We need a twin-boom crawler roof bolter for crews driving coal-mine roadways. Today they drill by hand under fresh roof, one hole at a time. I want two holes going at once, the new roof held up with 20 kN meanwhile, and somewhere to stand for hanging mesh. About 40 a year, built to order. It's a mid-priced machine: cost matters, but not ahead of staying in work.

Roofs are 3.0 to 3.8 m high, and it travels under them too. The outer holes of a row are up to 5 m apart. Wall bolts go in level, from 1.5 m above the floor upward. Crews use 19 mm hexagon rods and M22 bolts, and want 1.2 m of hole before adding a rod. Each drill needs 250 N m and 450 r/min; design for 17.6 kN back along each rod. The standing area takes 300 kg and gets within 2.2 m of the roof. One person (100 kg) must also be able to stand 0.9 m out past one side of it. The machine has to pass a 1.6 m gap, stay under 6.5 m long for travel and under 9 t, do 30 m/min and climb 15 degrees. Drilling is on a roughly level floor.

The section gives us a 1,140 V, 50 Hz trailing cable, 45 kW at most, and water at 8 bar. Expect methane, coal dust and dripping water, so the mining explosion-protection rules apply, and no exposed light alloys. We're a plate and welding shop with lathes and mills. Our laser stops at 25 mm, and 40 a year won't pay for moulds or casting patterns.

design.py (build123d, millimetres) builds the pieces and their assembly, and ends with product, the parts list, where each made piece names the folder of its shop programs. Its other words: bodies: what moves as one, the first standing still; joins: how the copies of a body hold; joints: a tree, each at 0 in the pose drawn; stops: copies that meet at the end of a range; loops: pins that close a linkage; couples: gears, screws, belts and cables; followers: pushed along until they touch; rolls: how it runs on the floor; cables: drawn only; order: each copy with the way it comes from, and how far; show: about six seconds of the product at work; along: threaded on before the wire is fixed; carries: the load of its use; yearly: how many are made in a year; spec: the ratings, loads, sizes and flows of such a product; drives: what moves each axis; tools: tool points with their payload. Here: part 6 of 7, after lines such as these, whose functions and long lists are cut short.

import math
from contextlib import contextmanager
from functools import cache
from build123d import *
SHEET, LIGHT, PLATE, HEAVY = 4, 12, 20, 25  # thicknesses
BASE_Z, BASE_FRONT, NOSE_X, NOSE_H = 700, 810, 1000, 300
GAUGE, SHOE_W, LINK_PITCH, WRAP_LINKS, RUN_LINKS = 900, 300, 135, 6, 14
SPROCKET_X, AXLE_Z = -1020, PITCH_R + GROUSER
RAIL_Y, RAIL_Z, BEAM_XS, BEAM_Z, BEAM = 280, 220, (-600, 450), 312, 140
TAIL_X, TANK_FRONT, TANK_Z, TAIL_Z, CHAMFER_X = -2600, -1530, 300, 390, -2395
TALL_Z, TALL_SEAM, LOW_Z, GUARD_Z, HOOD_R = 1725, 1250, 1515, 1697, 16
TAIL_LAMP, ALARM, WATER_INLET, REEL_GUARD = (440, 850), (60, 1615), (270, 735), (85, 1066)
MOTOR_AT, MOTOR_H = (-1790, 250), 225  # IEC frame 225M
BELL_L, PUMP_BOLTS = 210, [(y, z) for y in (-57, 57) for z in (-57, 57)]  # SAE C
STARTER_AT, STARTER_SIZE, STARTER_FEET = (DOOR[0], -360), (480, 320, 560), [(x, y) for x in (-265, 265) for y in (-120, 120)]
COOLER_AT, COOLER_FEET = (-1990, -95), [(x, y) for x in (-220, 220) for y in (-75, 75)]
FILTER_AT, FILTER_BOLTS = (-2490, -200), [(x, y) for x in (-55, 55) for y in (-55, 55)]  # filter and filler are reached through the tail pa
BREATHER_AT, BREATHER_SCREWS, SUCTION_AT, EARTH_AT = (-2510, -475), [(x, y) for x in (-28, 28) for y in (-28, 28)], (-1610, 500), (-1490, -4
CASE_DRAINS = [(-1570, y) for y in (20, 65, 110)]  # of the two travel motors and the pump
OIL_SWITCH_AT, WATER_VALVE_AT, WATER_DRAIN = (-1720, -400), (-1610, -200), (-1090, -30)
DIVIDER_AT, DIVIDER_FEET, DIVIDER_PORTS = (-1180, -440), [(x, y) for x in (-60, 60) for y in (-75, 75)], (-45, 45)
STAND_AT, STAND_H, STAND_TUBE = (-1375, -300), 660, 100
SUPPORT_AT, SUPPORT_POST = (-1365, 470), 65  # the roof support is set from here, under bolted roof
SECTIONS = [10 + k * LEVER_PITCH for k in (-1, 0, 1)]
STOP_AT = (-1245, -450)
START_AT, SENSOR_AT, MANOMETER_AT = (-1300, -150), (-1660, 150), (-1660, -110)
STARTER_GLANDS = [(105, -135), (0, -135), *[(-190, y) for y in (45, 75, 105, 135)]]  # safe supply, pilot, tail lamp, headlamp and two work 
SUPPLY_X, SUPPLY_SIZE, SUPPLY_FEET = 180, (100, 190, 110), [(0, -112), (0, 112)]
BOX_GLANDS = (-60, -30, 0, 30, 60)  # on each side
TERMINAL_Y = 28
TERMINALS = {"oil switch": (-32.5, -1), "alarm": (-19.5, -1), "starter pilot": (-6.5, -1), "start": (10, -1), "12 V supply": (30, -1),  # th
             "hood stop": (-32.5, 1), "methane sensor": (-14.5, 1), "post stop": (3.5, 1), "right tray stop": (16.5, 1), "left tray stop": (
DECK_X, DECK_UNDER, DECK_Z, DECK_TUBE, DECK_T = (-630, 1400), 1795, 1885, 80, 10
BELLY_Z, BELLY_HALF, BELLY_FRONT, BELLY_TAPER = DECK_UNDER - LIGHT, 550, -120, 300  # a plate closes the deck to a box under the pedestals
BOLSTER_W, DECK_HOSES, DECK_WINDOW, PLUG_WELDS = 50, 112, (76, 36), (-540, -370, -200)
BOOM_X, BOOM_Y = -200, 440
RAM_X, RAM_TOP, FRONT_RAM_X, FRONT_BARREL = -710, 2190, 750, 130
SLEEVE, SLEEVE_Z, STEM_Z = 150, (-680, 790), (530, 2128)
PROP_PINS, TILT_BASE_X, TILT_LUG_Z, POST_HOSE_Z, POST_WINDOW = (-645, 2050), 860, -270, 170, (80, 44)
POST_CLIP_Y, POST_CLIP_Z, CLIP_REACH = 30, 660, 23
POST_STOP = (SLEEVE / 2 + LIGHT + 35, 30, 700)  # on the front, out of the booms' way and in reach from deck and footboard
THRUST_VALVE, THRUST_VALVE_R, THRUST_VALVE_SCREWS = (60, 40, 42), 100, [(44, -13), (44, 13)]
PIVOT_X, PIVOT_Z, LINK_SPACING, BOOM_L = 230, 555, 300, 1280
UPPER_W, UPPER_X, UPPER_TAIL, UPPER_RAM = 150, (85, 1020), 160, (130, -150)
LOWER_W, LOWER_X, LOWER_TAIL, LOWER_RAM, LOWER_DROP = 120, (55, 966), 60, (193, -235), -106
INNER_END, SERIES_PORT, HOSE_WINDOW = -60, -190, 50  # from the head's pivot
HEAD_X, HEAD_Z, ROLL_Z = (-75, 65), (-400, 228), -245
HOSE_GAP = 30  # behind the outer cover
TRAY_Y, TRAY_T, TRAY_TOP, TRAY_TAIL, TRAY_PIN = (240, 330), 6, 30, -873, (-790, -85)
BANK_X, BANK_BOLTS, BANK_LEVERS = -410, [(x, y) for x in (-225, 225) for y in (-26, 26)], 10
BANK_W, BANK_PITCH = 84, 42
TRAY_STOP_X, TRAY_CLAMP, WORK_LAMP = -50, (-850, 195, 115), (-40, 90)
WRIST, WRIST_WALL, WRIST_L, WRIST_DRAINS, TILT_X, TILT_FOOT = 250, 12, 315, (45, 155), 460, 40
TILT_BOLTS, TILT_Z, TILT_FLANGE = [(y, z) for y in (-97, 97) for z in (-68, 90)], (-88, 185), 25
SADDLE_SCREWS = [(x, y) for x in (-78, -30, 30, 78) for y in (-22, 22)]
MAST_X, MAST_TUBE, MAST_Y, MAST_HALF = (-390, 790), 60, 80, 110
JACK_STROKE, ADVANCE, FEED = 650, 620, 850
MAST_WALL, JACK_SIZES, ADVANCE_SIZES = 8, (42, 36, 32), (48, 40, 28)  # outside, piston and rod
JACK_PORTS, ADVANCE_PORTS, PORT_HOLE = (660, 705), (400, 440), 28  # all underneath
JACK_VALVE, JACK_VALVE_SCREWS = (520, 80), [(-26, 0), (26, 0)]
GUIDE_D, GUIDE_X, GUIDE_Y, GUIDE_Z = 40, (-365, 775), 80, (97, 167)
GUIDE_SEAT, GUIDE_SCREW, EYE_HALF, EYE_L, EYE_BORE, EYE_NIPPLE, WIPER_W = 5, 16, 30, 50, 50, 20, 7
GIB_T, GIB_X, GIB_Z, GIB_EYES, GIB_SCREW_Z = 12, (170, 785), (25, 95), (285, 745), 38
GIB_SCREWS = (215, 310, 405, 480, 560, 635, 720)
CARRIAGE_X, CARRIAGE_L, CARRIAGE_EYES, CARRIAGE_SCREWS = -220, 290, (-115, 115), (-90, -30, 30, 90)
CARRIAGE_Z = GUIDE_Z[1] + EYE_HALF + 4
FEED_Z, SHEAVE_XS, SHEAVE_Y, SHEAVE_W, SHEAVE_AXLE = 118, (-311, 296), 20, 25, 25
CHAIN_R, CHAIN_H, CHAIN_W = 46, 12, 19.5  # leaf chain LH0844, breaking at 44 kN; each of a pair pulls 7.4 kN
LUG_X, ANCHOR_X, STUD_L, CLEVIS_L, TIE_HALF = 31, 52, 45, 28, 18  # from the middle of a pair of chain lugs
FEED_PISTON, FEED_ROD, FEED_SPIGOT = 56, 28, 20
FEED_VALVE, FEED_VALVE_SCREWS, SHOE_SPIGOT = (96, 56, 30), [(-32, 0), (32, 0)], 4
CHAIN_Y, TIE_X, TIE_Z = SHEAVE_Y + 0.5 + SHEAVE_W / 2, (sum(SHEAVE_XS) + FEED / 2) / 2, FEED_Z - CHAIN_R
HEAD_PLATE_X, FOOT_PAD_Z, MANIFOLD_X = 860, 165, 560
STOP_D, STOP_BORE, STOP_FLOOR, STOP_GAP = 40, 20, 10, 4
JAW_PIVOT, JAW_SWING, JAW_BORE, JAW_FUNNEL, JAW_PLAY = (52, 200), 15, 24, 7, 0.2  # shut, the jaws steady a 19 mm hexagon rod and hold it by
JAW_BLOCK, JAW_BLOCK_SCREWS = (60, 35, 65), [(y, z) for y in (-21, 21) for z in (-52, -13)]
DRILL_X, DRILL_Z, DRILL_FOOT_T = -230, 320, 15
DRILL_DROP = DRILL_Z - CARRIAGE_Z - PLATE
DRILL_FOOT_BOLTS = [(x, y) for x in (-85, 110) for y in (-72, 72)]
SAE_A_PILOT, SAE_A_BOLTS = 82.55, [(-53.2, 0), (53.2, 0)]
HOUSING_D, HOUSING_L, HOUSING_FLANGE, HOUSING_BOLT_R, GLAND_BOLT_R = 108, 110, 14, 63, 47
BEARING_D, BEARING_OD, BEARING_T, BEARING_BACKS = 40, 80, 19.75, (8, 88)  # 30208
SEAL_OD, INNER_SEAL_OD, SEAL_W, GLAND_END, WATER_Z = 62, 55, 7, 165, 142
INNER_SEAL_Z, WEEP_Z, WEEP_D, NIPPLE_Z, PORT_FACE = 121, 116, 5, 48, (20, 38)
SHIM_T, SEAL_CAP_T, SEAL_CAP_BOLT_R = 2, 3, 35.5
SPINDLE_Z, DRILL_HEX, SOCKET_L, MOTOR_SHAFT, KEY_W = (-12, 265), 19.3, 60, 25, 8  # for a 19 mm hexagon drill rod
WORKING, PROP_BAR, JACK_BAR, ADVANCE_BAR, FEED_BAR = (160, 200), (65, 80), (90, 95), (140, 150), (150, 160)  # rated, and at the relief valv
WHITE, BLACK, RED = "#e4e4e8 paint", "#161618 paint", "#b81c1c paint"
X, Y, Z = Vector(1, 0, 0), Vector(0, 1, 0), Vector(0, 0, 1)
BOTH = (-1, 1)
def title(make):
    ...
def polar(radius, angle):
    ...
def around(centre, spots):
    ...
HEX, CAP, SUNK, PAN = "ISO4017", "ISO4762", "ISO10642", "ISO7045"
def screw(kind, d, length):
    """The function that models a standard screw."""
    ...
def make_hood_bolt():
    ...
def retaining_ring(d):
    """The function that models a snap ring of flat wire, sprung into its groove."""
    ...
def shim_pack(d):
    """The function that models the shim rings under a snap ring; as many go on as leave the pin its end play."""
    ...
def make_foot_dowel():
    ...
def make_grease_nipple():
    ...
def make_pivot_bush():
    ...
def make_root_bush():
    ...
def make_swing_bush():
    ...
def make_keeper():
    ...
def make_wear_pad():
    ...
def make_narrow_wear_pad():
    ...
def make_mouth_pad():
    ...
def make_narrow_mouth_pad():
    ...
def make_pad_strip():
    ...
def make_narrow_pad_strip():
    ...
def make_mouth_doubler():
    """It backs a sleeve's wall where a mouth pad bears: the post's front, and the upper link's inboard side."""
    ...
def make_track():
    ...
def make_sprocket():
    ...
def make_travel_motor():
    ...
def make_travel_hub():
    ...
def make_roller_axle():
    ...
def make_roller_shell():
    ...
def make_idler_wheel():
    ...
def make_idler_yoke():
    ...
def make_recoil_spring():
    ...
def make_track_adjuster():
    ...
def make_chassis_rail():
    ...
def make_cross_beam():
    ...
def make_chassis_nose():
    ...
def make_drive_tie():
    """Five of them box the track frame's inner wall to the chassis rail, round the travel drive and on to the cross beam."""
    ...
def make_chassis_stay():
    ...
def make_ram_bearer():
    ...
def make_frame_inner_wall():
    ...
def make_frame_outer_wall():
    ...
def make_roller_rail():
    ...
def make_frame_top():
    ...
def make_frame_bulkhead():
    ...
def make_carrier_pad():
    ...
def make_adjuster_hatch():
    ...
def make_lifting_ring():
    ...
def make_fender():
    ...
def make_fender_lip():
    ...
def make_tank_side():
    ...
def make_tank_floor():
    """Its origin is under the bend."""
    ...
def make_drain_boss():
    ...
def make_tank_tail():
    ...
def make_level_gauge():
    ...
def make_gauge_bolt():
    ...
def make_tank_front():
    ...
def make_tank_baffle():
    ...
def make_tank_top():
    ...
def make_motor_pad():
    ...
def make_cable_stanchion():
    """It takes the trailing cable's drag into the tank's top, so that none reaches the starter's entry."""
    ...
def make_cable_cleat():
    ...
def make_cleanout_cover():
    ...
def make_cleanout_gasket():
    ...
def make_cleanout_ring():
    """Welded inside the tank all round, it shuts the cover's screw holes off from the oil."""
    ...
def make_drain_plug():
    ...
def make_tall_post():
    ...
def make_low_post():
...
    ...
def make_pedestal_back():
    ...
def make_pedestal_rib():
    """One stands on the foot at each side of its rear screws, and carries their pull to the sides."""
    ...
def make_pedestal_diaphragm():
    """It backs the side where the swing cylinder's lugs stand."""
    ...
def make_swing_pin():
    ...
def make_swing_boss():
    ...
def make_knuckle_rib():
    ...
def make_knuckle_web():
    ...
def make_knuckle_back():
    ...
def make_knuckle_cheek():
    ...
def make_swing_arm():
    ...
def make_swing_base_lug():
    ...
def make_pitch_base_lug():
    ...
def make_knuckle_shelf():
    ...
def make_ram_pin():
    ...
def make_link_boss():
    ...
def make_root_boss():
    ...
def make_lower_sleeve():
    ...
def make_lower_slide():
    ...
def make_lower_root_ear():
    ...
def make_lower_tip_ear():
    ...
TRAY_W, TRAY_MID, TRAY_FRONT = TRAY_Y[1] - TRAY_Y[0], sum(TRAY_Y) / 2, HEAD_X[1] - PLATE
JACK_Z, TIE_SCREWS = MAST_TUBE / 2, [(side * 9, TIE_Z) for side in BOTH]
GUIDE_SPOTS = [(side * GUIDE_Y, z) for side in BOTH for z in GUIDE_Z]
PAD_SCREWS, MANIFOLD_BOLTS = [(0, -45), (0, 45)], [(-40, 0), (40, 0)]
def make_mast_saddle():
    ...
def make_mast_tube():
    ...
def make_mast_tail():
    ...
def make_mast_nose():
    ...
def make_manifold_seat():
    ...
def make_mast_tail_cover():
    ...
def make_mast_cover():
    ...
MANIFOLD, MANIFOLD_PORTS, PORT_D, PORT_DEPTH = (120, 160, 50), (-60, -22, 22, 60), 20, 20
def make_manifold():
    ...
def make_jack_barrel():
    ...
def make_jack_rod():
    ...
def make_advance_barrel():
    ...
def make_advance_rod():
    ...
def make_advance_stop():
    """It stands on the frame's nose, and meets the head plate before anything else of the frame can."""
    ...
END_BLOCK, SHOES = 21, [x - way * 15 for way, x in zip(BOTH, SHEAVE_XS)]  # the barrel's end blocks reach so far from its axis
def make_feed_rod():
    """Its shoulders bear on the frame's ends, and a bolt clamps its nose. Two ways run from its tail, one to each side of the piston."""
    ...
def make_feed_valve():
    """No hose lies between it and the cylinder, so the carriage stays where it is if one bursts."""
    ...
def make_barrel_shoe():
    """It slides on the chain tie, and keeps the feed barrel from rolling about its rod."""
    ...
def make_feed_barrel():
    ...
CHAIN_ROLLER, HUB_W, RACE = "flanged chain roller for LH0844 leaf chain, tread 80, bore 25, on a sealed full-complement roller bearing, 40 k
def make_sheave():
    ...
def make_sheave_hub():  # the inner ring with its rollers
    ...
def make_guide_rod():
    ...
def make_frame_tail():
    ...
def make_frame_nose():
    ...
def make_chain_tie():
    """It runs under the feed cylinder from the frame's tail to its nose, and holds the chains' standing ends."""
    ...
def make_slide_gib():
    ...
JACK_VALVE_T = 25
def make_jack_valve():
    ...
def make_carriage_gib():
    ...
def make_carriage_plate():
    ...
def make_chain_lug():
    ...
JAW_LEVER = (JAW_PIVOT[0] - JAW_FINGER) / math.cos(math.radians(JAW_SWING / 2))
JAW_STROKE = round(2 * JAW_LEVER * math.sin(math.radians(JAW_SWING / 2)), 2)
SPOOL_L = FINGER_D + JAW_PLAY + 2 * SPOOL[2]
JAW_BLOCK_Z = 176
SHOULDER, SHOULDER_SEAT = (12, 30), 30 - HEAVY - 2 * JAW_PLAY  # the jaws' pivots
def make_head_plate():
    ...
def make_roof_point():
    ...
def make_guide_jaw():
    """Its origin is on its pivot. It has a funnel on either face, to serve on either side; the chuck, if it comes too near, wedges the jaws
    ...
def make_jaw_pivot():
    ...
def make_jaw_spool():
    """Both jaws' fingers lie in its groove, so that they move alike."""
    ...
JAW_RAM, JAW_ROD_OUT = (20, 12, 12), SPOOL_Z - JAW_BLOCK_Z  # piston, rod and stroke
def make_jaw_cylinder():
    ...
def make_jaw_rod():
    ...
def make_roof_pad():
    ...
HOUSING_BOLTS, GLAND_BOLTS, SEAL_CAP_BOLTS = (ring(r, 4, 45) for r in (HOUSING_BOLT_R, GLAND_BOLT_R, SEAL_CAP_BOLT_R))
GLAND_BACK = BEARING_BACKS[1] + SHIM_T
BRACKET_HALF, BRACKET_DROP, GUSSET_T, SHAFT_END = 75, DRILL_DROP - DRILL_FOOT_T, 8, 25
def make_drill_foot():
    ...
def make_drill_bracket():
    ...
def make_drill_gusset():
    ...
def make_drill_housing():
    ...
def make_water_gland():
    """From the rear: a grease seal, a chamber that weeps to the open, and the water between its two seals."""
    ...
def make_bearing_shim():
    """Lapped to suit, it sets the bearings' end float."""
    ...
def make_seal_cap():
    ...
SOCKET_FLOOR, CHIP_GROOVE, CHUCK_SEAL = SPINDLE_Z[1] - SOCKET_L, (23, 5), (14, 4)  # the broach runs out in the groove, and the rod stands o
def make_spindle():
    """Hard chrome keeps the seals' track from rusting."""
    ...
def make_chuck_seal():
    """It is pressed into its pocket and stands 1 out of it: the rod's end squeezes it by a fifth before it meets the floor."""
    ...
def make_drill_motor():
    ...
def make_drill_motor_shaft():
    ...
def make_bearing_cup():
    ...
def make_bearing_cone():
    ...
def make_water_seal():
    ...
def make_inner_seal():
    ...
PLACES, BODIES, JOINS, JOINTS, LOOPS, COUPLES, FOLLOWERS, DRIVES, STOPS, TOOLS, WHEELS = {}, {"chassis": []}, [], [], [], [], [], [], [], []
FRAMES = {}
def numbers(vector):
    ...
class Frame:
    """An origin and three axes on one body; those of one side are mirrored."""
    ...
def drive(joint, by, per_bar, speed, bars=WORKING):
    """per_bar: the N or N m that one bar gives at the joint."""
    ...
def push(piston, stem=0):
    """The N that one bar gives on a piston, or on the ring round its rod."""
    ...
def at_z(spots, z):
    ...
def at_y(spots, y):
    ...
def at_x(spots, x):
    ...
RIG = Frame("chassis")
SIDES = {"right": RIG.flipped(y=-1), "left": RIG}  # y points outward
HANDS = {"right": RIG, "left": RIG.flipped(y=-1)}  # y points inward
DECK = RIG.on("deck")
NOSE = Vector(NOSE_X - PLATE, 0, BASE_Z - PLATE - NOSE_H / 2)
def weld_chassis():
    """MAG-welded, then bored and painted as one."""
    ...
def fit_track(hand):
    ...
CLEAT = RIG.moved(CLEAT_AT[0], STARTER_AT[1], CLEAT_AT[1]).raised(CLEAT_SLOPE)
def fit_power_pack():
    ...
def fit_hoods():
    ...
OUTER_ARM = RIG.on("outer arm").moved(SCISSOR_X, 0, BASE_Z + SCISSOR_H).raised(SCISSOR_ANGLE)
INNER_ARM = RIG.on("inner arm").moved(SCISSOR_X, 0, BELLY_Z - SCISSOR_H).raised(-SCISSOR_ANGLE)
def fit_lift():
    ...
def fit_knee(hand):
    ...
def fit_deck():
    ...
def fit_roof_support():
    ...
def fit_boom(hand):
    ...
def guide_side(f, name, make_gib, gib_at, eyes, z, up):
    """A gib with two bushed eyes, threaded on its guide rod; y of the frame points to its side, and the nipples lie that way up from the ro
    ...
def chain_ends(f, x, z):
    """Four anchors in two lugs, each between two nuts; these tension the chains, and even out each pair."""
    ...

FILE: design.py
def fit_feed(hand, mast):
    frame, barrel, carriage, plate_ = (mast.on(f"{hand} {name}") for name in ("feed frame", "feed barrel", "carriage", "head plate"))
    with mast.group(mast.body, Z):
        saddle = mast.put(make_mast_saddle, mast.along((0, 0, -PLATE / 2), Z))
        tubes = [mast.put(make_mast_tube, mast.along((MAST_X[0], side * MAST_Y, JACK_Z), X, Z), weld=saddle) for side in BOTH]
        mast.put(make_mast_tail, mast.cross(MAST_X[0] - PLATE / 2), -X, weld=tubes)
        mast.put(make_mast_nose, mast.cross(MAST_X[1] + LIGHT / 2), X, weld=tubes)
        mast.put(make_manifold_seat, mast.flat(-LIGHT / 2, MANIFOLD_X), -Z, weld=tubes)
        for make in (make_mast_tail_cover, make_mast_cover):
            mast.put(make, mast.flat(-SHEET / 2), -Z, weld=tubes)
    mast.screws(screw(SUNK, 12, 35), at_z(SADDLE_SCREWS, 0), Z)
    mast.put(make_manifold, mast.flat(-LIGHT - MANIFOLD[2] / 2, MANIFOLD_X), -Z)
    mast.screws(screw(CAP, 10, 60), at_z(around((MANIFOLD_X, 0), MANIFOLD_BOLTS), -LIGHT - MANIFOLD[2]), -Z)
    for side in BOTH:
        place = mast.along((MAST_X[0], side * MAST_Y, JACK_Z), X)
        jack = [mast.copy(make_jack_barrel, place), plate_.copy(make_jack_rod, place)]
        mast.step(jack, X, 1300)
    place = mast.along((MAST_X[0], 0, JACK_Z), X)
    advance = [mast.copy(make_advance_barrel, place), frame.copy(make_advance_rod, place)]
    mast.step(advance, Z)
    mast.screws(screw(CAP, 16, 45), [(MAST_X[0] - PLATE, y, JACK_Z) for y in (-MAST_Y, 0, MAST_Y)], -X)

    with mast.group(frame.body, Z):
        frame.put(make_frame_tail, frame.along((GUIDE_X[0] - HEAVY / 2, 0, 0), X, Y if hand == "right" else -Y))
        with frame.group(f"{hand} chain tie", X):
            frame.put(make_chain_tie, frame.flat(TIE_Z))
            chain_ends(frame, TIE_X, TIE_Z)
        frame.screws(screw(CAP, 8, 40), at_x(TIE_SCREWS, GUIDE_X[0] - HEAVY), -X)
        frame.step([frame.copy(make_guide_rod, frame.along((GUIDE_X[0] - GUIDE_SEAT, y, z), X)) for y, z in GUIDE_SPOTS], X)
        with frame.group(barrel.body, [X * 50, Z * 300]):
            place = frame.along((0, 0, FEED_Z), X, Z)
            feed = [frame.copy(make_feed_rod, place), barrel.copy(make_feed_barrel, place)]
            frame.step(feed, X)
            for x in SHOES:
                barrel.put(make_barrel_shoe, barrel.along((x, 0, FEED_Z - END_BLOCK), Z, Y), -Z, 30, press=feed[1])
            for k, (x, out) in enumerate([(x, out) for x in SHEAVE_XS for out in (-Y, Y)], 1):
                seat, wheel = Vector(x, 0, FEED_Z) + out * SHEAVE_Y, f"{hand} sheave {k}"
                barrel.step([barrel.copy(make_sheave_hub, barrel.along(seat, out)), barrel.copy(make_sheave, barrel.along(seat, out), wheel)], out, 40)
                barrel.clip(SHEAVE_AXLE, seat + out * (HUB_W + 0.15), out, feed[1])
                barrel.joint(wheel, "hinge", wheel, seat, Y)
        frame.screws(screw(CAP, GUIDE_SCREW, 45), at_x(GUIDE_SPOTS, GUIDE_X[0] - HEAVY), -X)
        for side in BOTH:
            guide_side(mast.flipped(y=side), f"{hand} slide {side}", make_slide_gib, (0, 0), GIB_EYES, GUIDE_Z[0], Z)
            guide_side(carriage.flipped(y=side), f"{hand} carriage {side}", make_carriage_gib, (CARRIAGE_X, CARRIAGE_Z), [CARRIAGE_X + x for x in CARRIAGE_EYES], GUIDE_Z[1], -Z)
        frame.put(make_frame_nose, frame.along((GUIDE_X[1] + HEAVY / 2, 0, 0), -X, -Y if hand == "right" else Y), X)
        frame.screws(screw(CAP, GUIDE_SCREW, 45), at_x(GUIDE_SPOTS, GUIDE_X[1] + HEAVY), X)
        frame.screws(screw(CAP, 8, 40), at_x(TIE_SCREWS, GUIDE_X[1] + HEAVY), X)
        frame.screws(make_hood_bolt, [(GUIDE_X[1] + HEAVY, 0, FEED_Z)], X)
        frame.put(make_feed_valve, frame.along((GUIDE_X[0] - HEAVY, 0, FEED_Z), -X), -X, 40)
        frame.screws(screw(CAP, 8, 40), at_x(around((0, FEED_Z), FEED_VALVE_SCREWS), GUIDE_X[0] - HEAVY - FEED_VALVE[2] + 8), -X)
        with carriage.group(carriage.body, Z):
            deck = carriage.put(make_carriage_plate, carriage.flat(CARRIAGE_Z + PLATE / 2, CARRIAGE_X))
            for side in BOTH:
                carriage.put(make_chain_lug, carriage.cross(CARRIAGE_X + side * LUG_X), -Z, weld=deck)
            chain_ends(carriage, CARRIAGE_X, FEED_Z + CHAIN_R)
        for side in BOTH:
            carriage.screws(screw(CAP, 10, 25), [(CARRIAGE_X + x, side * (MAST_HALF + GIB_T), CARRIAGE_Z + PLATE / 2) for x in CARRIAGE_SCREWS], Y * side)
    for side in BOTH:
        mast.screws(screw(CAP, 8, 20), [(x, side * (MAST_HALF + GIB_T), GIB_SCREW_Z) for x in GIB_SCREWS], Y * side)
    mast.put(make_jack_valve, mast.side(-MAST_HALF - GIB_T - JACK_VALVE_T / 2, *JACK_VALVE), -Y)
    mast.screws(screw(CAP, 6, 35), at_y(around(JACK_VALVE, JACK_VALVE_SCREWS), -MAST_HALF - GIB_T - JACK_VALVE_T), -Y)
    frame.put(make_advance_stop, frame.along((GUIDE_X[1] + HEAVY, 0, JACK_Z), X), X)
    frame.screws(screw(CAP, 12, 55), [(GUIDE_X[1] + HEAVY + STOP_FLOOR, 0, JACK_Z)], X, 110)
    fit_head_plate(hand, plate_.moved(HEAD_PLATE_X))

    mast.joint(f"{hand} jack", "slide", plate_.body, (0, MAST_Y, JACK_Z), X, (0, JACK_STROKE))
    mast.joint(f"{hand} advance", "slide", frame.body, (0, GUIDE_Y, GUIDE_Z[0]), X, (0, ADVANCE), after={f"{hand} jack": JACK_STROKE})
    frame.joint(f"{hand} feed", "slide", carriage.body, (CARRIAGE_X, GUIDE_Y, GUIDE_Z[1]), X, (0, FEED))
    frame.joint(barrel.body, "slide", barrel.body, (0, 0, FEED_Z), X, (0, FEED / 2))
    COUPLES.append({"follows": barrel.body, "drive": f"{hand} feed", "ratio": 0.5, "cable": True})
    drive(f"{hand} jack", jack, 2 * push(JACK_SIZES[1]), 80, JACK_BAR)
    drive(f"{hand} advance", advance, push(ADVANCE_SIZES[1]), 83, ADVANCE_BAR)
    drive(f"{hand} feed", feed, push(FEED_PISTON, FEED_ROD) / 2, 83, FEED_BAR)
    fit_drill(hand, carriage.moved(DRILL_X, 0, DRILL_Z))


def fit_head_plate(hand, f):
    """With its point, its pad and the two jaws of the rod guide; the frame lies on its rear face."""
    ram = f.moved(-JAW_BLOCK[1] / 2, 0, JAW_BLOCK_Z)
    spool, across = ram.on(f"{hand} jaw spool"), -Y if hand == "right" else Y
    with f.group(f.body, X):
        crown = f.put(make_head_plate, f.along((HEAVY / 2, 0, 0), -X, across))
        f.put(make_roof_point, f.along((HEAVY, 0, JACK_Z), X), X, 40, press=crown)
        f.put(make_roof_pad, f.along((1.5 * HEAVY, 0, FOOT_PAD_Z), X), X)
        f.screws(screw(SUNK, 12, 45), at_x(around((0, FOOT_PAD_Z), PAD_SCREWS), 2 * HEAVY), X)
        place = ram.along((0, 0, 0), Z, across)
        unit = [ram.copy(make_jaw_cylinder, place), spool.copy(make_jaw_rod, place)]
        ram.step(unit, -X)
        ram.screws(screw(CAP, 6, 40), at_x(JAW_BLOCK_SCREWS, 7 - JAW_BLOCK[1] / 2), -X)
        spool.put(make_jaw_spool, spool.along((0, 0, JAW_ROD_OUT), Z), Z, 30)
        spool.screws(screw(CAP, 8, 35), [(0, 0, JAW_ROD_OUT + SPOOL_L)], Z)
        for name, side in zip(("outer", "inner"), BOTH):
            pivot = f.flipped(y=side).moved(-HEAVY / 2 - JAW_PLAY, *JAW_PIVOT)
            jaw = Frame(f"{hand} {name} jaw", pivot.origin, (pivot.way(Y), pivot.way(Z), pivot.way(X))).turned(-JAW_SWING)
            jaw.put(make_guide_jaw, jaw.flat(0), -Z, 40)
            pivot.screws(make_jaw_pivot, [(HEAVY / 2 + JAW_PLAY + SHOULDER_SEAT, 0, 0)], -X)
            pivot.joint(jaw.body, "hinge", jaw.body, (0, 0, 0), X)
            finger = jaw.point(polar(JAW_LEVER, 180 + JAW_SWING / 2))
            LOOPS.append({"between": [spool.body, jaw.body], "at": numbers(finger), "axis": numbers(f.way(X)), "type": "slot", "along": numbers(f.way(Y))})
    f.screws(screw(CAP, 16, 45), [(HEAVY, side * MAST_Y, JACK_Z) for side in BOTH], X)
    ram.joint(f"{hand} jaws", "slide", spool.body, (0, 0, 0), Z, (-JAW_STROKE, 0))
    drive(f"{hand} jaws", unit, push(*JAW_RAM[:2]), 20)
    FRAMES[f"{hand} jaws"] = ram


def fit_drill(hand, f):
    spin = f.on(f"{hand} spindle")
    origin = f.along((0, 0, 0), X, Y if hand == "right" else -Y)

    def at(x, way=X):
        return f.along((x, 0, 0), way)

    with f.group(f"{hand} drill stand", Z):
        foot = f.put(make_drill_foot, f.flat(DRILL_FOOT_T / 2 - DRILL_DROP))
        bracket = f.put(make_drill_bracket, f.cross(-HEAVY / 2), weld=foot)
        for side in BOTH:
            f.put(make_drill_gusset, f.side(side * (BRACKET_HALF - GUSSET_T / 2), -HEAVY, -BRACKET_DROP), -X, weld=[foot, bracket])
    f.screws(screw(CAP, 12, 35), at_z(DRILL_FOOT_BOLTS, -BRACKET_DROP), Z)
    with f.group(f"{hand} drill head", X, 150):
        housing = f.put(make_drill_housing, origin)
        f.put(make_grease_nipple, origin * Plane((HOUSING_D / 2, 0, NIPPLE_Z), z_dir=X).location, Y if hand == "right" else -Y, 20)
        f.put(make_bearing_cup, at(BEARING_BACKS[0]), X, 120, press=housing)
        with f.group(spin.body, X):
            spindle = spin.put(make_spindle, origin)
            for x, way in zip(BEARING_BACKS, (X, -X)):
                spin.put(make_bearing_cone, at(x, way), -way, press=spindle)
            spin.put(make_chuck_seal, at(SOCKET_FLOOR - CHUCK_SEAL[1]), X, 70, press=spindle)
        f.put(make_bearing_cup, at(BEARING_BACKS[1], -X), X)
        f.put(make_bearing_shim, at(BEARING_BACKS[1]), X)
        with f.group(f"{hand} gland", X):
            gland = f.put(make_water_gland, origin)
            f.put(make_inner_seal, at(GLAND_BACK + SEAL_W + 2, -X), -X, 40, press=gland)
            f.put(make_inner_seal, at(INNER_SEAL_Z), X, 60, press=gland)
            f.put(make_water_seal, at(GLAND_END - 1, -X), X, 40, press=gland)
            f.put(make_seal_cap, at(GLAND_END), X)
            f.screws(screw(CAP, 4, 10), at_x(SEAL_CAP_BOLTS, GLAND_END + SEAL_CAP_T), X)
        f.screws(screw(CAP, 6, 20), at_x(GLAND_BOLTS, HOUSING_L + LIGHT), X)
    f.screws(screw(CAP, 10, 35), at_x(HOUSING_BOLTS, HOUSING_FLANGE), X, 300)
    unit = [f.copy(make_drill_motor, origin), spin.copy(make_drill_motor_shaft, origin)]
    f.step(unit, -X, 100)
    f.screws(screw(CAP, 12, 35), at_x(SAE_A_BOLTS, -HEAVY - 14), -X)
    f.joint(spin.body, "hinge", spin.body, (0, 0, 0), X)
    DRIVES.append({"joint": spin.body, "by": unit, "rated": 278, "peak": 340, "speed": 3300})
    TOOLS.append({"on": spindle, "at": numbers(f.point((SPINDLE_Z[1], 0, 0))), "payload_kg": 20})
    FRAMES[f"{hand} drill"] = f


weld_chassis()
for hand in SIDES:
    fit_track(hand)
fit_power_pack()
fit_lift()
fit_deck()
for hand in SIDES:
    fit_knee(hand)
fit_roof_support()
for hand in HANDS:
    fit_boom(hand)
fit_hoods()


# ================================================================ hoses, cables and chains
CABLES = []
BUNDLE, BIG_HOSE, HOSE, THIN_HOSE, LEAD = 64, 28, 16, 12, 7  # outside diameters
SAFE = "#2c64c8 plastic"  # intrinsically safe leads are blue


def run(d, *stations, finish="black rubber"):
    """A line through (frame, point) stations; a third entry fixes its direction there."""
    points = [f.point(p) for f, p, *_ in stations]
    legs = [(b - a).normalized() for a, b in zip(points, points[1:])]
    ways = [f.way(way[0]) if way else before + after for (f, _, *way), before, after in zip(stations, legs[:1] + legs, legs + legs[-1:])]
    CABLES.append({"d": d, "finish": finish, "through": [[s[0].body, numbers(p), numbers(w.normalized())] for s, p, w in zip(stations, points, ways)]})


def via(f, *points):
    return [(f, p) for p in points]


def wire_up():  # with the first stretch of the trailing cable
    starter, box = RIG.moved(*STARTER_AT, BASE_Z), RIG.moved(*STARTER_AT, BASE_Z + STARTER_SIZE[2])
    entry, post = STARTER_SIZE[0] / 2 + 60, FRAMES["post"]

    def gland(k, terminal):
        x, side = TERMINALS[terminal]
        return [(box, (x, side * (TERMINAL_Y + 5), 25), Y * side), (box, (BOX_GLANDS[k], side * 58, 32), Y * side), (box, (BOX_GLANDS[k], side * 92, 32), Y * side)]

    def under_hood(at):
        return (RIG, (*at, LOW_Z - 18), Z)

    run(36, (starter, (-entry, 0, 440), -X), (CLEAT, (30, 0, 0), -X), (CLEAT, (-30, 0, 0), -X), *via(RIG, (TAIL_X - 45, -320, 820), (TAIL_X - 50, -280, 560), (TAIL_X - 50, -255, 345)))
    run(32, (starter, (entry, 0, 440), X), (starter, (entry + 130, 130, 445), Y), (RIG, (-1800, -90, 1175)), (RIG, (-1950, 10, 1195)), (RIG, (-2010, MOTOR_AT[1] - 110, 1195), Y))
    run(LEAD, (starter, (STARTER_SIZE[0] / 2, -60, 60), X), (RIG, (-1700, -500, 770)), (RIG, (EARTH_AT[0] - 8, EARTH_AT[1], BASE_Z + LEAD / 2), X), finish="#4c9a2a plastic")
    feed, safe = ((SUPPLY_X, y, SUPPLY_SIZE[2] + 12) for y in SUPPLY_GLANDS)
    run(LEAD, (box, (*STARTER_GLANDS[0], 12), Z), (box, (115, -120, 160)), (box, feed, -Z))
    run(LEAD, *gland(4, "12 V supply"), (box, (60, -125, 70), Z), (box, (120, -40, 190)), (box, safe, -Z), finish=SAFE)
    run(LEAD, *gland(2, "starter pilot"), (box, (*STARTER_GLANDS[1], 12), -Z), finish=SAFE)
    run(LEAD, *gland(1, "alarm"), (box, (-30, -130, 80), Z), (box, (-100, -60, 250)), (RIG, (TAIL_X + 70, ALARM[0] - 40, ALARM[1] - 10)), (RIG, (TAIL_X + 15, *ALARM), -X), (RIG, (TAIL_X, *ALARM), -X), finish=SAFE)
    run(LEAD, *gland(0, "oil switch"), (box, (-60, -150, 45)), (box, (60, -180, 20)), (starter, (300, -150, 480)), (starter, (360, -100, 200)), (RIG, (*OIL_SWITCH_AT, BASE_Z + 55), -Z), finish=SAFE)
    run(LEAD, *gland(3, "start"), (box, (30, -130, 90), Z), (box, (200, -100, 220)), *via(RIG, (-1600, -400, 1470), (-1540, -150, 1460), (START_AT[0] - 60, START_AT[1], 1450)), under_hood(START_AT), finish=SAFE)
    run(LEAD, *gland(0, "hood stop"), *via(RIG, (-2130, -200, 1350), (-1800, -240, 1440), (-1560, -490, 1400), (STOP_AT[0] - 50, -470, 1430)), under_hood(STOP_AT), finish=SAFE)
    run(LEAD, *gland(1, "methane sensor"), *via(RIG, (-2060, -150, 1320), (-1850, 60, 1380), (SENSOR_AT[0] - 50, SENSOR_AT[1] - 20, 1430)), under_hood(SENSOR_AT), finish=SAFE)
    run(LEAD, (box, (*STARTER_GLANDS[2], 12), Z), *via(RIG, (-2400, -190, 1400), (-2540, 380, 1380), (TAIL_X + 40, TAIL_LAMP[0], 1100), (TAIL_X + 35, TAIL_LAMP[0], TAIL_LAMP[1] + 35)), (RIG, (TAIL_X, *TAIL_LAMP), -X))

    def lamp_lead(k):
        return [(box, (*STARTER_GLANDS[k], 12), Z), *via(RIG, (-2240, -170 + 10 * k, 1350 + 9 * k), (-1900, -20 + 9 * k, 1340), (-1300, -30 + 9 * k, 1200))]

    def stop_lead(k, terminal):
        return [*gland(k, terminal), *via(RIG, (-2000 + 10 * k, -150, 1270 + 9 * k), (-1700, -20 - 9 * k, 1290), (-1300, -60 - 9 * k, 1250))]

    run(LEAD, *lamp_lead(3), *via(RIG, (-1120, 0, 850), (-1060, 0, BASE_Z), (-880, 0, 600), (200, -100, 500), (FRONT_RAM_X, -130, 490), NOSE - Vector(110, 30, 10)), (RIG, NOSE + X * (PLATE / 2), X))
    for k, hand in enumerate(HANDS):
        head = FRAMES[f"{hand} head"]
        run(LEAD, *lamp_lead(4 + k), *bundle_way(hand), (head, (-160, 40, 190)), (head, (-20, *WORK_LAMP), X), (head, (HEAD_X[1] + HEAVY - 18, *WORK_LAMP), X))
        run(LEAD, *stop_lead(3 + k, f"{hand} tray stop"), *bundle_way(hand), *via(head, (-120, 200, 90), (-100, 200, -60), (-150, 200, -135), (-130, TRAY_MID, -130)), (head, (TRAY_STOP_X, TRAY_MID, TRAY_TOP - 18), Z), finish=SAFE)
    guard = [*under_deck(-1, 2), *via(DECK, (560, -150, 1770), (1000, -165, 1765), (1300, -170, 1720), (1410, -125, 1695), (1435, -88, 1750), (1435, -86, 1850)), (post, (-110, -POST_CLIP_Y, 120)),
             *[(post, (-SLEEVE / 2 - CLIP_REACH, -POST_CLIP_Y, POST_CLIP_Z + z), Z) for z in (-30, 10)]]
    run(20, *guard)  # a guard hose for the lead of the post's stop
    run(LEAD, *stop_lead(2, "post stop"), *bundle_way("right")[:4], *guard, *via(post, (-92, 10, 715), (-84, 62, 690)), *[(post, (x, SLEEVE / 2 + 5, 660 - x / 3), X) for x in (-50, 50)], (post, (POST_STOP[0] - 20, 55, 635)), (post, Vector(POST_STOP) - Z * 18, Z), finish=SAFE)


VALVE = RIG.moved(*STAND_AT, BASE_Z + STAND_H + 45)
VALVE_BACK, VALVE_FRONT, VALVE_SIDE = SECTIONS[0] - 36, SECTIONS[-1] + 36, 50
SUPPORT_VALVE = RIG.moved(*SUPPORT_AT, BASE_Z + STAND_H + 45)
HOSE_KNOT = (-1140, 150, 1180)  # where each bundle takes in its oil, water and leads


def pipe_power_pack():
    pump, cooler = RIG.moved(MOTOR_AT[0] + BELL_L + 150, MOTOR_AT[1], BASE_Z + HEAVY + MOTOR_H), RIG.moved(*COOLER_AT, BASE_Z)
    run(BUNDLE, (RIG, (*SUCTION_AT, BASE_Z + 60), Z), (pump, (-95, 235, -25)), (pump, (0, 95, 0), -Y))
    run(HOSE, (pump, (-105, -72, 0), -Y), (pump, (-125, -135, -70)), (RIG, (*CASE_DRAINS[2], BASE_Z + 24), -Z))
    run(LEAD, (VALVE, (VALVE_BACK, 0, 65), -X), (RIG, (MANOMETER_AT[0] + 30, MANOMETER_AT[1] - 60, 1440)), (RIG, (*MANOMETER_AT, LOW_Z - 18), Z))
    divider, back = RIG.moved(*DIVIDER_AT, BASE_Z + 135), (RIG, (-1720, -140, 1100))
    run(BIG_HOSE, (VALVE, (VALVE_FRONT, 20, 20), X), *via(RIG, (-1170, -120, 1425), (-1190, 230, 1425), (-1420, 330, 1425), (-1510, 410, 1425)), (SUPPORT_VALVE, (VALVE_BACK, 0, 20), X))  # carry-over to the support valve
    run(BIG_HOSE, (SUPPORT_VALVE, (SECTIONS[1] + 36, -15, 20), X), *via(RIG, (-1140, 330, 1400), (-1110, -200, 1370), (-1160, -440, 1150)), (divider, (0, -25, 0), -Z))  # and on to the flow divider
    run(22, (SUPPORT_VALVE, (VALVE_BACK, -20, -15), -X), *via(RIG, (-1540, 330, 1370), (-1620, 0, 1160)), back)
    for f, x in zip(SIDES.values(), DIVIDER_PORTS[::-1]):  # each boom has its own half of the oil, and its own return
        run(22, (divider, (x, 25, 0), Z), (divider, (x, 90, 330)), (f, Vector(HOSE_KNOT) + Vector(-45, -60, 90)) if x < 0 else (f, Vector(HOSE_KNOT) + Vector(0, 60, 70)), (f, HOSE_KNOT, -Z))
        run(BIG_HOSE, (f, HOSE_KNOT, Z), (f, (-1260, 100, 1190)), (RIG, (-1520, -90, 1130)), back)
        run(HOSE, (RIG, (-1300, -110, 830), X), (f, (-1215, 90, 1080)), (f, HOSE_KNOT))
    for k in BOTH:
        for x in SECTIONS[:2]:  # from the support valve into the left bundle
            run(HOSE, (SUPPORT_VALVE, (x, -VALVE_SIDE, 20 + 22 * k), -Y), (SUPPORT_VALVE, (x + 40 + 10 * k, -190 - 15 * k, -120)), (RIG, (-1090, 150, 930)))
    run(BIG_HOSE, (pump, (0, -95, 0), -Y), (pump, (-70, -260, 160), Z), (VALVE, (-240, 90, -50)), (VALVE, (VALVE_BACK, 28, -10), X))
    run(22, (pump, (130, -42, 0), -Y), (pump, (60, -260, 170), Z), (VALVE, (-200, 130, 30)), (VALVE, (VALVE_BACK, 28, 45), X))
    run(BIG_HOSE, (VALVE, (VALVE_BACK, -22, 15), -X), (RIG, (-1620, -280, 1370)), back, (cooler, (264, 0, 180), -Z))
    run(BIG_HOSE, (cooler, (-264, 0, 180), Z), (RIG, (-2380, -140, 990), -X), (RIG, (*FILTER_AT, BASE_Z + 120), -Z))
    run(HOSE, (RIG, (TAIL_X, *WATER_INLET), X), (RIG, (TAIL_X + 45, 190, 750)), (RIG, (TAIL_X + 130, -20, 785)), (cooler, (-330, 0, 95), X))
    run(HOSE, (cooler, (330, 0, 95), X), (RIG, (-1500, -95, 790)), (RIG, (-1300, -110, 830), X))
    bleed = RIG.moved(*WATER_VALVE_AT, BASE_Z + 95)  # while the oil is warm, water runs through the cooler to the floor
    run(HOSE, (cooler, (330, 0, 95), X), (bleed, (0, 55, 0), -Y), (bleed, (0, 22, 0), -Y))
    run(HOSE, (bleed, (0, -22, 0), -Y), (bleed, (50, -70, -10), X), *via(RIG, (-1430, -170, 760), (-1200, -70, 760)), (RIG, (*WATER_DRAIN, BASE_Z - PLATE), -Z), (RIG, (*WATER_DRAIN, RAIL_Z + 30), -Z))
    for f, x, side, drain in zip(SIDES.values(), SECTIONS[1:], BOTH, CASE_DRAINS):
        run(HOSE, (f, (SPROCKET_X + 93, GAUGE / 2 - 210, AXLE_Z), X), *via(f, (-830, 215, AXLE_Z), (-800, 150, 470), (-900, 105, 640), (-1020, 100, 760)), (RIG, (-1450, drain[1], 810)), (RIG, (*drain, BASE_Z + 24), -Z))
        for k in BOTH:
            z = AXLE_Z + 28 * k
            run(22, (VALVE, (x, VALVE_SIDE, 20 + 22 * k), Y), (VALVE, (150 + 25 * side, 250 + 40 * side, -60 + 30 * k)), *via(f, (-1000 - 15 * k, 45, 1000), (-930 - 15 * k, 50, BASE_Z), (-790 - 15 * k, 90, z + 110), (-830, 170, z)),
                (f, (SPROCKET_X + 79, GAUGE / 2 - 252, z), -X))
    for k in BOTH:
        tee = (RIG, (-1200, 20 * k, 880), (1, 0, -1))
        run(HOSE, (VALVE, (SECTIONS[0], VALVE_SIDE, 20 + 22 * k), Y), (VALVE, (0, 230 + 20 * k, -150)), tee)
        run(HOSE, tee, *via(RIG, (-1090, 100 * k, BASE_Z), (-900, 100 * k, 620), (200, 20 * k, 520)), (RIG, (FRONT_RAM_X - FRONT_BARREL / 2, 0, 475 + 25 * k), X))
        for hand, f in SIDES.items():
            barrel = FRAMES[f"{hand} lift"]
            run(HOSE, tee, (f, (-1020, 330, 850 + 20 * k)), (f, (-900, BOOM_Y + 18 * k, 730), X), (barrel, (-95, 18 * k, 20), Z))
            run(HOSE, (barrel, (-95, 18 * k, 20), Z), (barrel, (-95, 18 * k, LIFT_VALVE[0]), Z), finish=WHITE)  # steel pipes go up the barrel to its valve
    for hand in SIDES:
        run(HOSE, *[(FRAMES[f"{hand} lift"], (-92, 0, z), Z) for z in (LIFT_VALVE[1], LIFT_PORT - 15)], finish=WHITE)

def under_deck(side, k):
    """From a bundle, through the box under the pedestals and forward beside a spine."""
    y, z = side * (DECK_HOSES + (22 if k > 1 else 11 * k - 11)), DECK_UNDER + DECK_TUBE / 2
    return [*via(DECK, (-780, side * 150, 1680), (-740, y, z - 40)), *[(DECK, (x, y, z), X) for x in (DECK_X[0] - 20, BELLY_FRONT + 20)], (DECK, (300, y, z))]


def pipe_roof_support():
    post, tilt, hole = FRAMES["post"], FRAMES["support tilt"], SLEEVE_Z[0] + POST_HOSE_Z
    for k, port in zip(BOTH, TILT_RAM.ports):
        run(HOSE, *under_deck(-1, k), *via(DECK, (560, -130 + 20 * k, 1770), (760, -125 + 10 * k, 1690), (850, -110 + 10 * k, 1545), (1000, -60 + 20 * k, 1540), (1060 + 40 * k, 110, 1590)), (tilt, (port[0], port[1] + 70, -30)), (tilt, port, -Y))
    ends = ([*via(post, (10, -135, hole + 40), (-110, -105, hole + 10), (-150, -30, hole)), (post, (-SLEEVE / 2 - 15, 0, hole), X), (post, (-PROP_RAM.tube / 2, 0, hole), X)],
            [(DECK, (1600, 160, 1490)), (post, (0, SLEEVE / 2 + 15, hole), -Y), (post, (0, PROP_RAM.tube / 2, hole), -Y)])
    for side, end in zip(BOTH, ends):
        run(HOSE, *under_deck(1, side), *via(DECK, (520, side * 165, 1800), (680, side * 172, 1750), (1200, side * 165, 1735), (1540, side * 150, 1690), (1645, side * 150, 1590)), *end)


# From the knuckle to the tray's clamp the bundle is 2,000 long, where the boom's longest reach asks 1,900
KNUCKLE_KNOT, BIGHT = (290, 380, 235), [(60, 410, -120), (330, 450, -100), (600, 460, -70), (715, 400, 50), (590, 290, 100)]  # this slack lies beside the links


def bundle_way(hand):
    """From under the low hood, up behind the deck and along a boom to its valve bank."""
    rig, deck, (knuckle, upper, head) = SIDES[hand], SIDES[hand].on("deck"), (FRAMES[f"{hand} {name}"] for name in ("knuckle", "upper link", "head"))
    return [*via(rig, HOSE_KNOT, (-1090, 150, 930), (-950, 150, 790), (-770, 150, 1050)), *via(deck, (-770, 150, 1650), (-790, 150, 2000), (-620, 165, 2180), (-380, 190, 2060), (-170, 200, 1940)),
            *via(knuckle, (195, 360, 75), KNUCKLE_KNOT), *via(upper, *BIGHT), *via(head, (-895, 205, -470), (-935, 205, -130)), (head, TRAY_CLAMP, (1, 0, 0.6)), *via(head, (-500, 195, 215), (-230, 195, 260))]


def pipe_boom(hand):
    deck = SIDES[hand].on("deck")
    knuckle, upper, lower, upper_slide, lower_slide, head, wrist, mast, drill = (FRAMES[f"{hand} {name}"] for name in ("knuckle", "upper link", "lower link", "upper slide", "lower slide", "head", "wrist", "mast", "drill"))
    run(BUNDLE, *bundle_way(hand))
    bank = head.moved(BANK_X, TRAY_MID - BANK_W / 2, TRAY_TOP + 55)
    for x in (2.5 * BANK_PITCH, 3.5 * BANK_PITCH):  # pressure and return
        run(22, *via(head, (-230, 195, 260), (BANK_X + x + 60, 150, 170)), (bank, (x, 0, 0), Y))
    run(22, *via(head, (-935, 205, -100), (-880, 300, 90), (-807, TRAY_MID, 281), (-680, TRAY_MID, 400), (-440, TRAY_MID, 375), (-200, 260, 365), (-130, 200, 280), (-170, 170, 140)), (bank, (4.5 * BANK_PITCH, 0, 0), Y))  # water
    pedestal, valve = FRAMES[f"{hand} pedestal"], FRAMES[f"{hand} thrust valve"]
    run(THIN_HOSE, (valve, (16, 0, THRUST_VALVE[2]), Z), *via(pedestal, (-86, 125, 335), (-105, 200, 290), (-180, 250, 190)))
    run(LEAD, *via(head, (-500, 195, 215), (-400, 185, 130)), (bank, (1.5 * BANK_PITCH, 0, 0), Y))
    gap = -FORK_HALF - SHEET - HOSE_GAP / 2
    for k in range(6):
        z = -65 - 19 * k
        run(HOSE, (head, (-215 - 18 * k, TRAY_MID - 36, TRAY_TOP + 140), -Y), *via(head, (-190 - 18 * k, 40, 150 + 4 * k), (-190 - 20 * k, -130 - 8 * k, 90 + 4 * k), (-205 - 20 * k, -190 - 12 * k, -15 - 6 * k), (-160 - 12 * k, -165 - 6 * k, z + 5)),
            (head, (HEAD_X[0], gap, z), X), (head, (HEAD_X[1] + HEAVY, gap, z), X), (head, (175 - 5 * k, -150 - 3 * k, -100 - 14 * k)), (head, (245 - 4 * k, -172, -205 - 4 * k), (1, 0, -1)))
    run(BUNDLE, (head, (225, -172, -200), (1, 0, -1)), (head, (340, -176, -330)), *via(wrist, (90, -176, -262), (295, -176, -390), (471, -176, -420), (640, -172, -311)), *via(mast, (272, -160, -328), (318, -150, -170)))
    for k, y in enumerate(MANIFOLD_PORTS):
        run(22, (mast, (312, -150, -200 - 12 * k), Z), (mast, (370, -110 + 25 * k, -100 - 12 * k)), (mast, (MANIFOLD_X - MANIFOLD[0] / 2, y, -LIGHT - MANIFOLD[2] / 2), X))
    frame, barrel, carriage = (mast.on(f"{hand} {name}").moved(z=FEED_Z) for name in ("feed frame", "feed barrel", "carriage"))
    valve = mast.moved(JACK_VALVE[0], -MAST_HALF - GIB_T - JACK_VALVE_T / 2, JACK_VALVE[1])
    for k in BOTH:
        jack, under = JACK_PORTS[k > 0], JACK_Z - JACK_SIZES[0] / 2
        run(10, (mast, (318, -150 + 9 * k, -170), Z), *via(mast, (345 + 10 * k, -140, -40), (405 + 14 * k, -140, 65 - 6 * k)), (valve, (-36, 0, 28 - 11 * k), X))
        tee = (mast, (jack, -MAST_Y, -20), Z)
        run(8, (valve, (10 * k, 0, -18), -Z), (valve, (10 * k, 0, -80), -Z), (valve, (50, 0, -120 + 6 * k), X), (mast, (jack - 45, -125, -42 + 6 * k)), tee, (mast, (jack, -MAST_Y, under), Z), finish=WHITE)
        run(10, (mast, (jack, -MAST_Y, under), -Z), (mast, (jack, 0, -85), Y), (mast, (jack, MAST_Y, under), Z))  # on to the other jack
        run(THIN_HOSE, *via(mast, (318, -150, -170), (350 + 15 * k, -60, -95)), (mast, (ADVANCE_PORTS[k > 0], 0, JACK_Z - ADVANCE_SIZES[0] / 2), Z))
    tail, jaws, start = frame.moved(GUIDE_X[0] - HEAVY - FEED_VALVE[2] / 2), FRAMES[f"{hand} jaws"], via(mast, (318, -150, -170), (330, 0, -80))
    for k in BOTH:  # to the feed's valve, and to the jaws with slack for the jack's stroke
        run(THIN_HOSE, *start, *via(mast, (300, 140 + 7 * k, -20), (120, 145 + 7 * k, 40), (-300, 160, 95 + 9 * k)), (tail, (-5, 115, 14 + 8 * k), -Y), (tail, (0, FEED_VALVE[0] / 2, 4 + 12 * k), -Y))
        run(10, *start, *via(mast, (310, 170 + 6 * k, -30), (60, 180 + 6 * k, 10), (-40, 185 + 6 * k, 80), (80, 170 + 6 * k, 140)), (jaws, (-130, 160 + 6 * k, -35), X), (jaws, (0, 100, -33 + 9 * k), -Y), (jaws, (0, JAW_BLOCK[0] / 2, -33 + 9 * k), -Y))

    port = Vector(MANIFOLD_X + MANIFOLD[0] / 2, 0, -LIGHT - MANIFOLD[2] / 2)
    lines = [(THIN_HOSE, (drill, (-100, 110, -30)), (drill, (-HEAVY - 130, 43, 0), -Y))]  # the drill motor's drain, its two ports, and the water
    lines += [(22, (drill, (-40, 105 + 12 * k, 40)), (drill, (-85, 50 + 14 * k, 72 + 12 * k)), (drill, (-HEAVY - 110, 15 * k, 52), -X)) for k in BOTH]
    lines += [(HOSE, (drill, (WATER_Z + 10, 110, -75)), (drill, (WATER_Z + 5, 35, -80)), (drill, (WATER_Z, 0, -PORT_FACE[1]), Z))]
    for k, (y, (d, *end)) in enumerate(zip(MANIFOLD_PORTS, lines)):
        run(d, (mast, port + Y * y, X), (mast, (790 - 20 * k, 125, -55)), (mast, (620, 195 + 22 * k, 60)), (drill, (250, 160 + 20 * k - 40 * (k // 3), -80)), *end)

    for k in BOTH:
        line, end = FRAMES[f"{hand} swing"], Vector(SWING_RAM.ports[k > 0])
        run(THIN_HOSE, *via(deck, (-500, 178, 2130), (-510 + 90 * k, 105, 2110)), (line, end + Y * 60), (line, end, -Y))
        line, end = FRAMES[f"{hand} pitch"], Vector(PITCH_RAM.blocks[k > 0])
        run(THIN_HOSE, (knuckle, KNUCKLE_KNOT), (line, end + Y * 70), (line, end, -Y))
        run(THIN_HOSE, *via(knuckle, KNUCKLE_KNOT, (240, 290 + 7 * k, 560)), (upper, (40, 120, 150 + 7 * k)), (upper, (45, 25 * k, 75)), (upper, (UPPER_RAM[0], 25 * k, 38)), (upper, (UPPER_RAM[0] + 40, 22 * k, 30), X))
        run(THIN_HOSE, *via(knuckle, KNUCKLE_KNOT, (265, 265, 450), (325, 140, 470 + 10 * k)), *via(lower, (250 + 14 * k, 20, 85), (250 + 14 * k, -85, 75), (285 + 14 * k, -110, -40)), (lower, (290 + 14 * k, -LOWER_RAM_UNIT.tube / 2, LOWER_DROP), Y))
        run(THIN_HOSE, (head, (225, -172, -215)), (head, (260 + 20 * k, -200, -330)), (head, (200 + 20 * k, -190, -410)), (head, (190 + 20 * k, -90, ROLL_Z - 125), Z))
        run(THIN_HOSE, (head, (340, -176, -330)), *via(wrist, (-30, -90, -160 + 7 * k), (60, 30 + 10 * k, -140), (WRIST_L - 20, 45 + 10 * k, -145)), (wrist, (WRIST_L + 25, 70 + 10 * k, TILT_Z[0] - 10), Z))
    for y in (-10, 0, 10):  # pilot oil from the thrust valve to the one in the telescope cylinder's base, on to the bank, and its drain
        run(8, *via(knuckle, KNUCKLE_KNOT, (240, 290 + y, 560)), (upper, (40, 120, 150 + y)), (upper, (45, y, 75)), (upper, (UPPER_RAM[0], y, 38)), (upper, (UPPER_RAM[0] + 40, y, 30), X))
    run(10, (lower, (304, -41, LOWER_DROP + 12), -Y), (lower, (345, -60, LOWER_DROP + 12), X), (lower, (900, -60, LOWER_DROP + 12), X), (lower, (940, -41, LOWER_DROP + 12), Y), finish=WHITE)
    # This hose pipes the two telescope cylinders in series through their rods, so that the head stays level.
    eye = BOOM_L + LOWER_RAM[1] - 27
    run(THIN_HOSE, (upper_slide, (BOOM_L + SERIES_PORT, 0, -UPPER_RAM_UNIT.stem / 2), -Z), (upper_slide, (BOOM_L + SERIES_PORT, 0, -70), -Z), *via(lower_slide, (eye + 150, 95, 85), (eye + 20, 105, -100), (eye, 50, -185)), (lower_slide, (eye, 0, LOWER_DROP - LOWER_RAM_UNIT.stem / 2), Z))

    reach = ANCHOR_X + CLEVIS_L - 5
    for x, way in zip(SHEAVE_XS, (-X, X)):
        for y in (-CHAIN_Y, CHAIN_Y):
            run(CHAIN_H, (frame, Vector(TIE_X, y, -CHAIN_R) + way * reach, way), (barrel, (x, y, -CHAIN_R), way), (barrel, Vector(x, y, 0) + way * CHAIN_R, Z), (barrel, (x, y, CHAIN_R), -way),
                (carriage, Vector(CARRIAGE_X, y, CHAIN_R) + way * reach, -way), finish="blackened steel")


wire_up()
pipe_power_pack()
pipe_roof_support()
for hand in HANDS:
    pipe_boom(hand)


def copies(make):
    piece = make()
    return [place * piece for place in PLACES[title(make)]]


if __name__ == "__main__":
    assembly = Compound(children=[
        *copies(make_fender),  # Fender
        *copies(make_tank_front),  # Tank front
        *copies(make_chassis_rail),  # Chassis rail
        *copies(make_chassis_nose),  # Chassis nose
        *copies(make_chassis_stay),  # Chassis stay
        *copies(make_ram_bearer),  # Ram bearer
        *copies(make_cross_beam),  # Cross beam
        *copies(make_drive_tie),  # Drive tie
        *copies(make_frame_inner_wall),  # Frame inner wall
        *copies(make_frame_top),  # Frame top
        *copies(make_frame_bulkhead),  # Frame bulkhead
        *copies(make_frame_outer_wall),  # Frame outer wall
        *copies(make_roller_rail),  # Roller rail
        *copies(make_carrier_pad),  # Carrier pad
        *copies(make_lifting_ring),  # Lifting ring
        *copies(make_fender_lip),  # Fender lip
        *copies(make_tank_floor),  # Tank floor
        *copies(make_drain_boss),  # Drain boss
        *copies(make_tank_baffle),  # Tank baffle
        *copies(make_tank_top),  # Tank top
        *copies(make_tank_tail),  # Tank tail
        *copies(make_tank_side),  # Tank side
        *copies(make_cleanout_ring),  # Cleanout ring
        *copies(make_motor_pad),  # Motor pad
        *copies(make_cable_stanchion),  # Cable stanchion
        *copies(make_tall_post),  # Tall post
        *copies(make_low_post),  # Low post
        *copies(make_hood_bar),  # Hood bar
        *copies(make_valve_post),  # Valve post
        *copies(make_valve_seat),  # Valve seat
        *copies(make_main_lug),  # Main lug
        *copies(make_scissor_lug),  # Scissor lug
        *copies(make_roller_channel),  # Roller channel
        *copies(make_travel_motor),  # Travel motor
        *copies(make_travel_hub),  # Travel hub
        *copies(make_sprocket),  # Sprocket
        *copies(screw(HEX, 16, 50)),  # Hex bolt M16x50
        *copies(screw(CAP, 16, 45)),  # Cap screw M16x45
        *copies(make_idler_wheel),  # Idler wheel
        *copies(make_idler_yoke),  # Idler yoke
        *copies(make_recoil_spring),  # Recoil spring
        *copies(make_track_adjuster),  # Track adjuster
        *copies(make_roller_axle),  # Roller axle
        *copies(make_roller_shell),  # Roller shell
        *copies(screw(HEX, 12, 40)),  # Hex bolt M12x40
        *copies(make_track),  # Track
        *copies(make_adjuster_hatch),  # Adjuster hatch
        *copies(screw(HEX, 8, 16)),  # Hex bolt M8x16
        *copies(make_main_motor),  # Main motor
        *copies(make_motor_rotor),  # Motor rotor
        *copies(make_coupling),  # Coupling
        *copies(make_bell_housing),  # Bell housing
        *copies(screw(HEX, 16, 45)),  # Hex bolt M16x45
        *copies(make_pump),  # Pump
        *copies(make_pump_shaft),  # Pump shaft
        *copies(screw(CAP, 12, 40)),  # Cap screw M12x40
        *copies(make_cooler),  # Cooler
        *copies(screw(CAP, 10, 25)),  # Cap screw M10x25
        *copies(make_starter),  # Starter
        *copies(screw(HEX, 12, 30)),  # Hex bolt M12x30
        *copies(make_return_filter),  # Return filter
        *copies(screw(CAP, 10, 30)),  # Cap screw M10x30
        *copies(make_suction_strainer),  # Suction strainer
        *copies(make_breather),  # Breather
        *copies(screw(CAP, 6, 20)),  # Cap screw M6x20
        *copies(make_flow_divider),  # Flow divider
        *copies(make_drain_union),  # Drain union
        *copies(make_oil_switch),  # Oil switch
        *copies(make_water_valve),  # Water valve
        *copies(make_cable_cleat),  # Cable cleat
        *copies(screw(CAP, 10, 60)),  # Cap screw M10x60
        *copies(make_level_gauge),  # Level gauge
        *copies(make_gauge_bolt),  # Gauge bolt
        *copies(make_lamp),  # Lamp
        *copies(screw(CAP, 8, 20)),  # Cap screw M8x20
        *copies(screw(CAP, 10, 16)),  # Cap screw M10x16
        *copies(make_relay_box),  # Relay box
        *copies(make_safe_supply),  # Safe supply
        *copies(screw(HEX, 8, 20)),  # Hex bolt M8x20
        *copies(make_trip_board),  # Trip board
        *copies(screw(PAN, 3, 8)),  # Pan screw M3x8
        *copies(make_relay_box_lid),  # Relay box lid
        *copies(make_lever_valve),  # Lever valve
        *copies(make_support_valve),  # Support valve
        *copies(make_drain_plug),  # Drain plug
        *copies(make_cleanout_gasket),  # Cleanout gasket
        *copies(make_cleanout_cover),  # Cleanout cover
        *copies(make_inner_arm_web),  # Inner arm web
        *copies(make_inner_arm_cheek),  # Inner arm cheek
        *copies(make_inner_arm_side),  # Inner arm side
        *copies(make_upper_scissor_boss),  # Upper scissor boss
        *copies(make_centre_boss),  # Centre boss
        *copies(make_stub_axle),  # Stub axle
        *copies(make_scissor_roller),  # Scissor roller
        *copies(make_pivot_bush),  # Pivot bush
        *copies(shim_pack(50)),  # Shim pack 50
        *copies(retaining_ring(50)),  # Retaining ring 50
        *copies(make_grease_nipple),  # Grease nipple
        *copies(make_root_bush),  # Root bush
        *copies(make_scissor_boss),  # Scissor boss
        *copies(make_outer_arm_side),  # Outer arm side
        *copies(make_outer_arm_flange),  # Outer arm flange
        *copies(make_leg_hub),  # Leg hub
        *copies(make_centre_pin),  # Centre pin
        *copies(shim_pack(60)),  # Shim pack 60
        *copies(retaining_ring(60)),  # Retaining ring 60
        *copies(make_scissor_pin),  # Scissor pin
        *copies(make_front_barrel),  # Front barrel
        *copies(make_front_stage),  # Front stage
        *copies(make_front_rod),  # Front rod
        *copies(make_lift_barrel),  # Lift barrel
        *copies(make_lift_stage),  # Lift stage
        *copies(make_lift_rod),  # Lift rod
        *copies(make_lug_pin),  # Lug pin
        *copies(make_keeper),  # Keeper
        *copies(make_deck_plate),  # Deck plate
        *copies(make_deck_tail),  # Deck tail
        *copies(make_deck_end),  # Deck end
        *copies(make_deck_rail),  # Deck rail
        *copies(make_deck_spine),  # Deck spine
        *copies(make_bolster),  # Bolster
        *copies(make_deck_web),  # Deck web
        *copies(make_deck_belly),  # Deck belly
        *copies(make_seat_rib),  # Seat rib
        *copies(make_ram_seat),  # Ram seat
        *copies(make_small_lug),  # Small lug
        *copies(make_nose_rib),  # Nose rib
        *copies(make_deck_nose),  # Deck nose
        *copies(make_wing_lug),  # Wing lug
        *copies(make_upper_scissor_pin),  # Upper scissor pin
        *copies(screw(CAP, 12, 35)),  # Cap screw M12x35
        *copies(make_foot_dowel),  # Foot dowel
        *copies(make_wing_tread),  # Wing tread
        *copies(make_wing_side),  # Wing side
        *copies(make_wing_bar),  # Wing bar
        *copies(make_wing_pin),  # Wing pin
        *copies(shim_pack(25)),  # Shim pack 25
        *copies(retaining_ring(25)),  # Retaining ring 25
        *copies(make_lower_knee_web),  # Lower knee web
        *copies(make_lower_knee_side),  # Lower knee side
        *copies(make_lug_boss),  # Lug boss
        *copies(make_upper_knee_web),  # Upper knee web
        *copies(make_upper_knee_side),  # Upper knee side
        *copies(make_knee_boss),  # Knee boss
        *copies(make_knee_pin),  # Knee pin
        *copies(make_post_sleeve),  # Post sleeve
        *copies(make_post_doubler),  # Post doubler
        *copies(make_post_lug),  # Post lug
        *copies(make_post_clip),  # Post clip
        *copies(make_mouth_doubler),  # Mouth doubler
        *copies(make_stop_bracket),  # Stop bracket
        *copies(make_stop_button),  # Stop button
        *copies(make_trunnion_pad),  # Trunnion pad
        *copies(make_trunnion_bush),  # Trunnion bush
        *copies(PROP_RAM.barrel),  # Prop barrel
        *copies(PROP_RAM.rod),  # Prop rod
        *copies(make_sleeve_pin),  # Sleeve pin
        *copies(make_post_stem_flange),  # Post stem flange
        *copies(make_post_stem_web),  # Post stem web
        *copies(make_post_cap),  # Post cap
        *copies(make_rocker_lug),  # Rocker lug
        *copies(make_wear_pad),  # Wear pad
        *copies(make_mouth_pad),  # Mouth pad
        *copies(make_pad_strip),  # Pad strip
        *copies(screw(CAP, 6, 25)),  # Cap screw M6x25
        *copies(make_stem_pin),  # Stem pin
        *copies(make_roof_beam),  # Roof beam
        *copies(make_rocker_boss),  # Rocker boss
        *copies(make_beam_end),  # Beam end
        *copies(make_bar_axle),  # Bar axle
        *copies(make_roof_bar_web),  # Roof bar web
        *copies(make_bar_hub),  # Bar hub
        *copies(make_roof_bar),  # Roof bar
        *copies(make_roof_spike),  # Roof spike
        *copies(make_rocker_pin),  # Rocker pin
        *copies(shim_pack(40)),  # Shim pack 40
        *copies(retaining_ring(40)),  # Retaining ring 40
        *copies(make_trunnion),  # Trunnion
        *copies(TILT_RAM.barrel),  # Post tilt barrel
        *copies(TILT_RAM.rod),  # Post tilt rod
        *copies(make_ram_pin),  # Ram pin
        *copies(make_pedestal_foot),  # Pedestal foot
        *copies(make_pedestal_side),  # Pedestal side
        *copies(make_pedestal_rib),  # Pedestal rib
        *copies(make_pedestal_shin),  # Pedestal shin
        *copies(make_lower_swing_lug),  # Lower swing lug
        *copies(make_pedestal_breast),  # Pedestal breast
        *copies(make_pedestal_diaphragm),  # Pedestal diaphragm
        *copies(make_swing_lug),  # Swing lug
        *copies(make_pedestal_back),  # Pedestal back
        *copies(make_swing_base_lug),  # Swing base lug
        *copies(make_thrust_valve),  # Thrust valve
        *copies(make_thrust_plunger),  # Thrust plunger
        *copies(screw(CAP, 6, 55)),  # Cap screw M6x55
        *copies(screw(CAP, 20, 130)),  # Cap screw M20x130
        *copies(make_lift_pin),  # Lift pin
        *copies(make_knuckle_back),  # Knuckle back
        *copies(make_knuckle_rib),  # Knuckle rib
        *copies(make_swing_boss),  # Swing boss
        *copies(make_knuckle_web),  # Knuckle web
        *copies(make_knuckle_cheek),  # Knuckle cheek
        *copies(make_swing_arm),  # Swing arm
        *copies(make_pitch_base_lug),  # Pitch base lug
        *copies(make_knuckle_shelf),  # Knuckle shelf
        *copies(make_swing_bush),  # Swing bush
        *copies(make_swing_pin),  # Swing pin
        *copies(shim_pack(70)),  # Shim pack 70
        *copies(retaining_ring(70)),  # Retaining ring 70
        *copies(SWING_RAM.barrel),  # Swing barrel
        *copies(SWING_RAM.rod),  # Swing rod
        *copies(make_lower_sleeve),  # Lower sleeve
        *copies(make_lower_root_ear),  # Lower root ear
        *copies(make_root_boss),  # Root boss
        *copies(make_lower_slide),  # Lower slide
        *copies(make_lower_tip_ear),  # Lower tip ear
        *copies(make_link_boss),  # Link boss
        *copies(make_narrow_wear_pad),  # Narrow wear pad
        *copies(make_narrow_mouth_pad),  # Narrow mouth pad
        *copies(make_narrow_pad_strip),  # Narrow pad strip
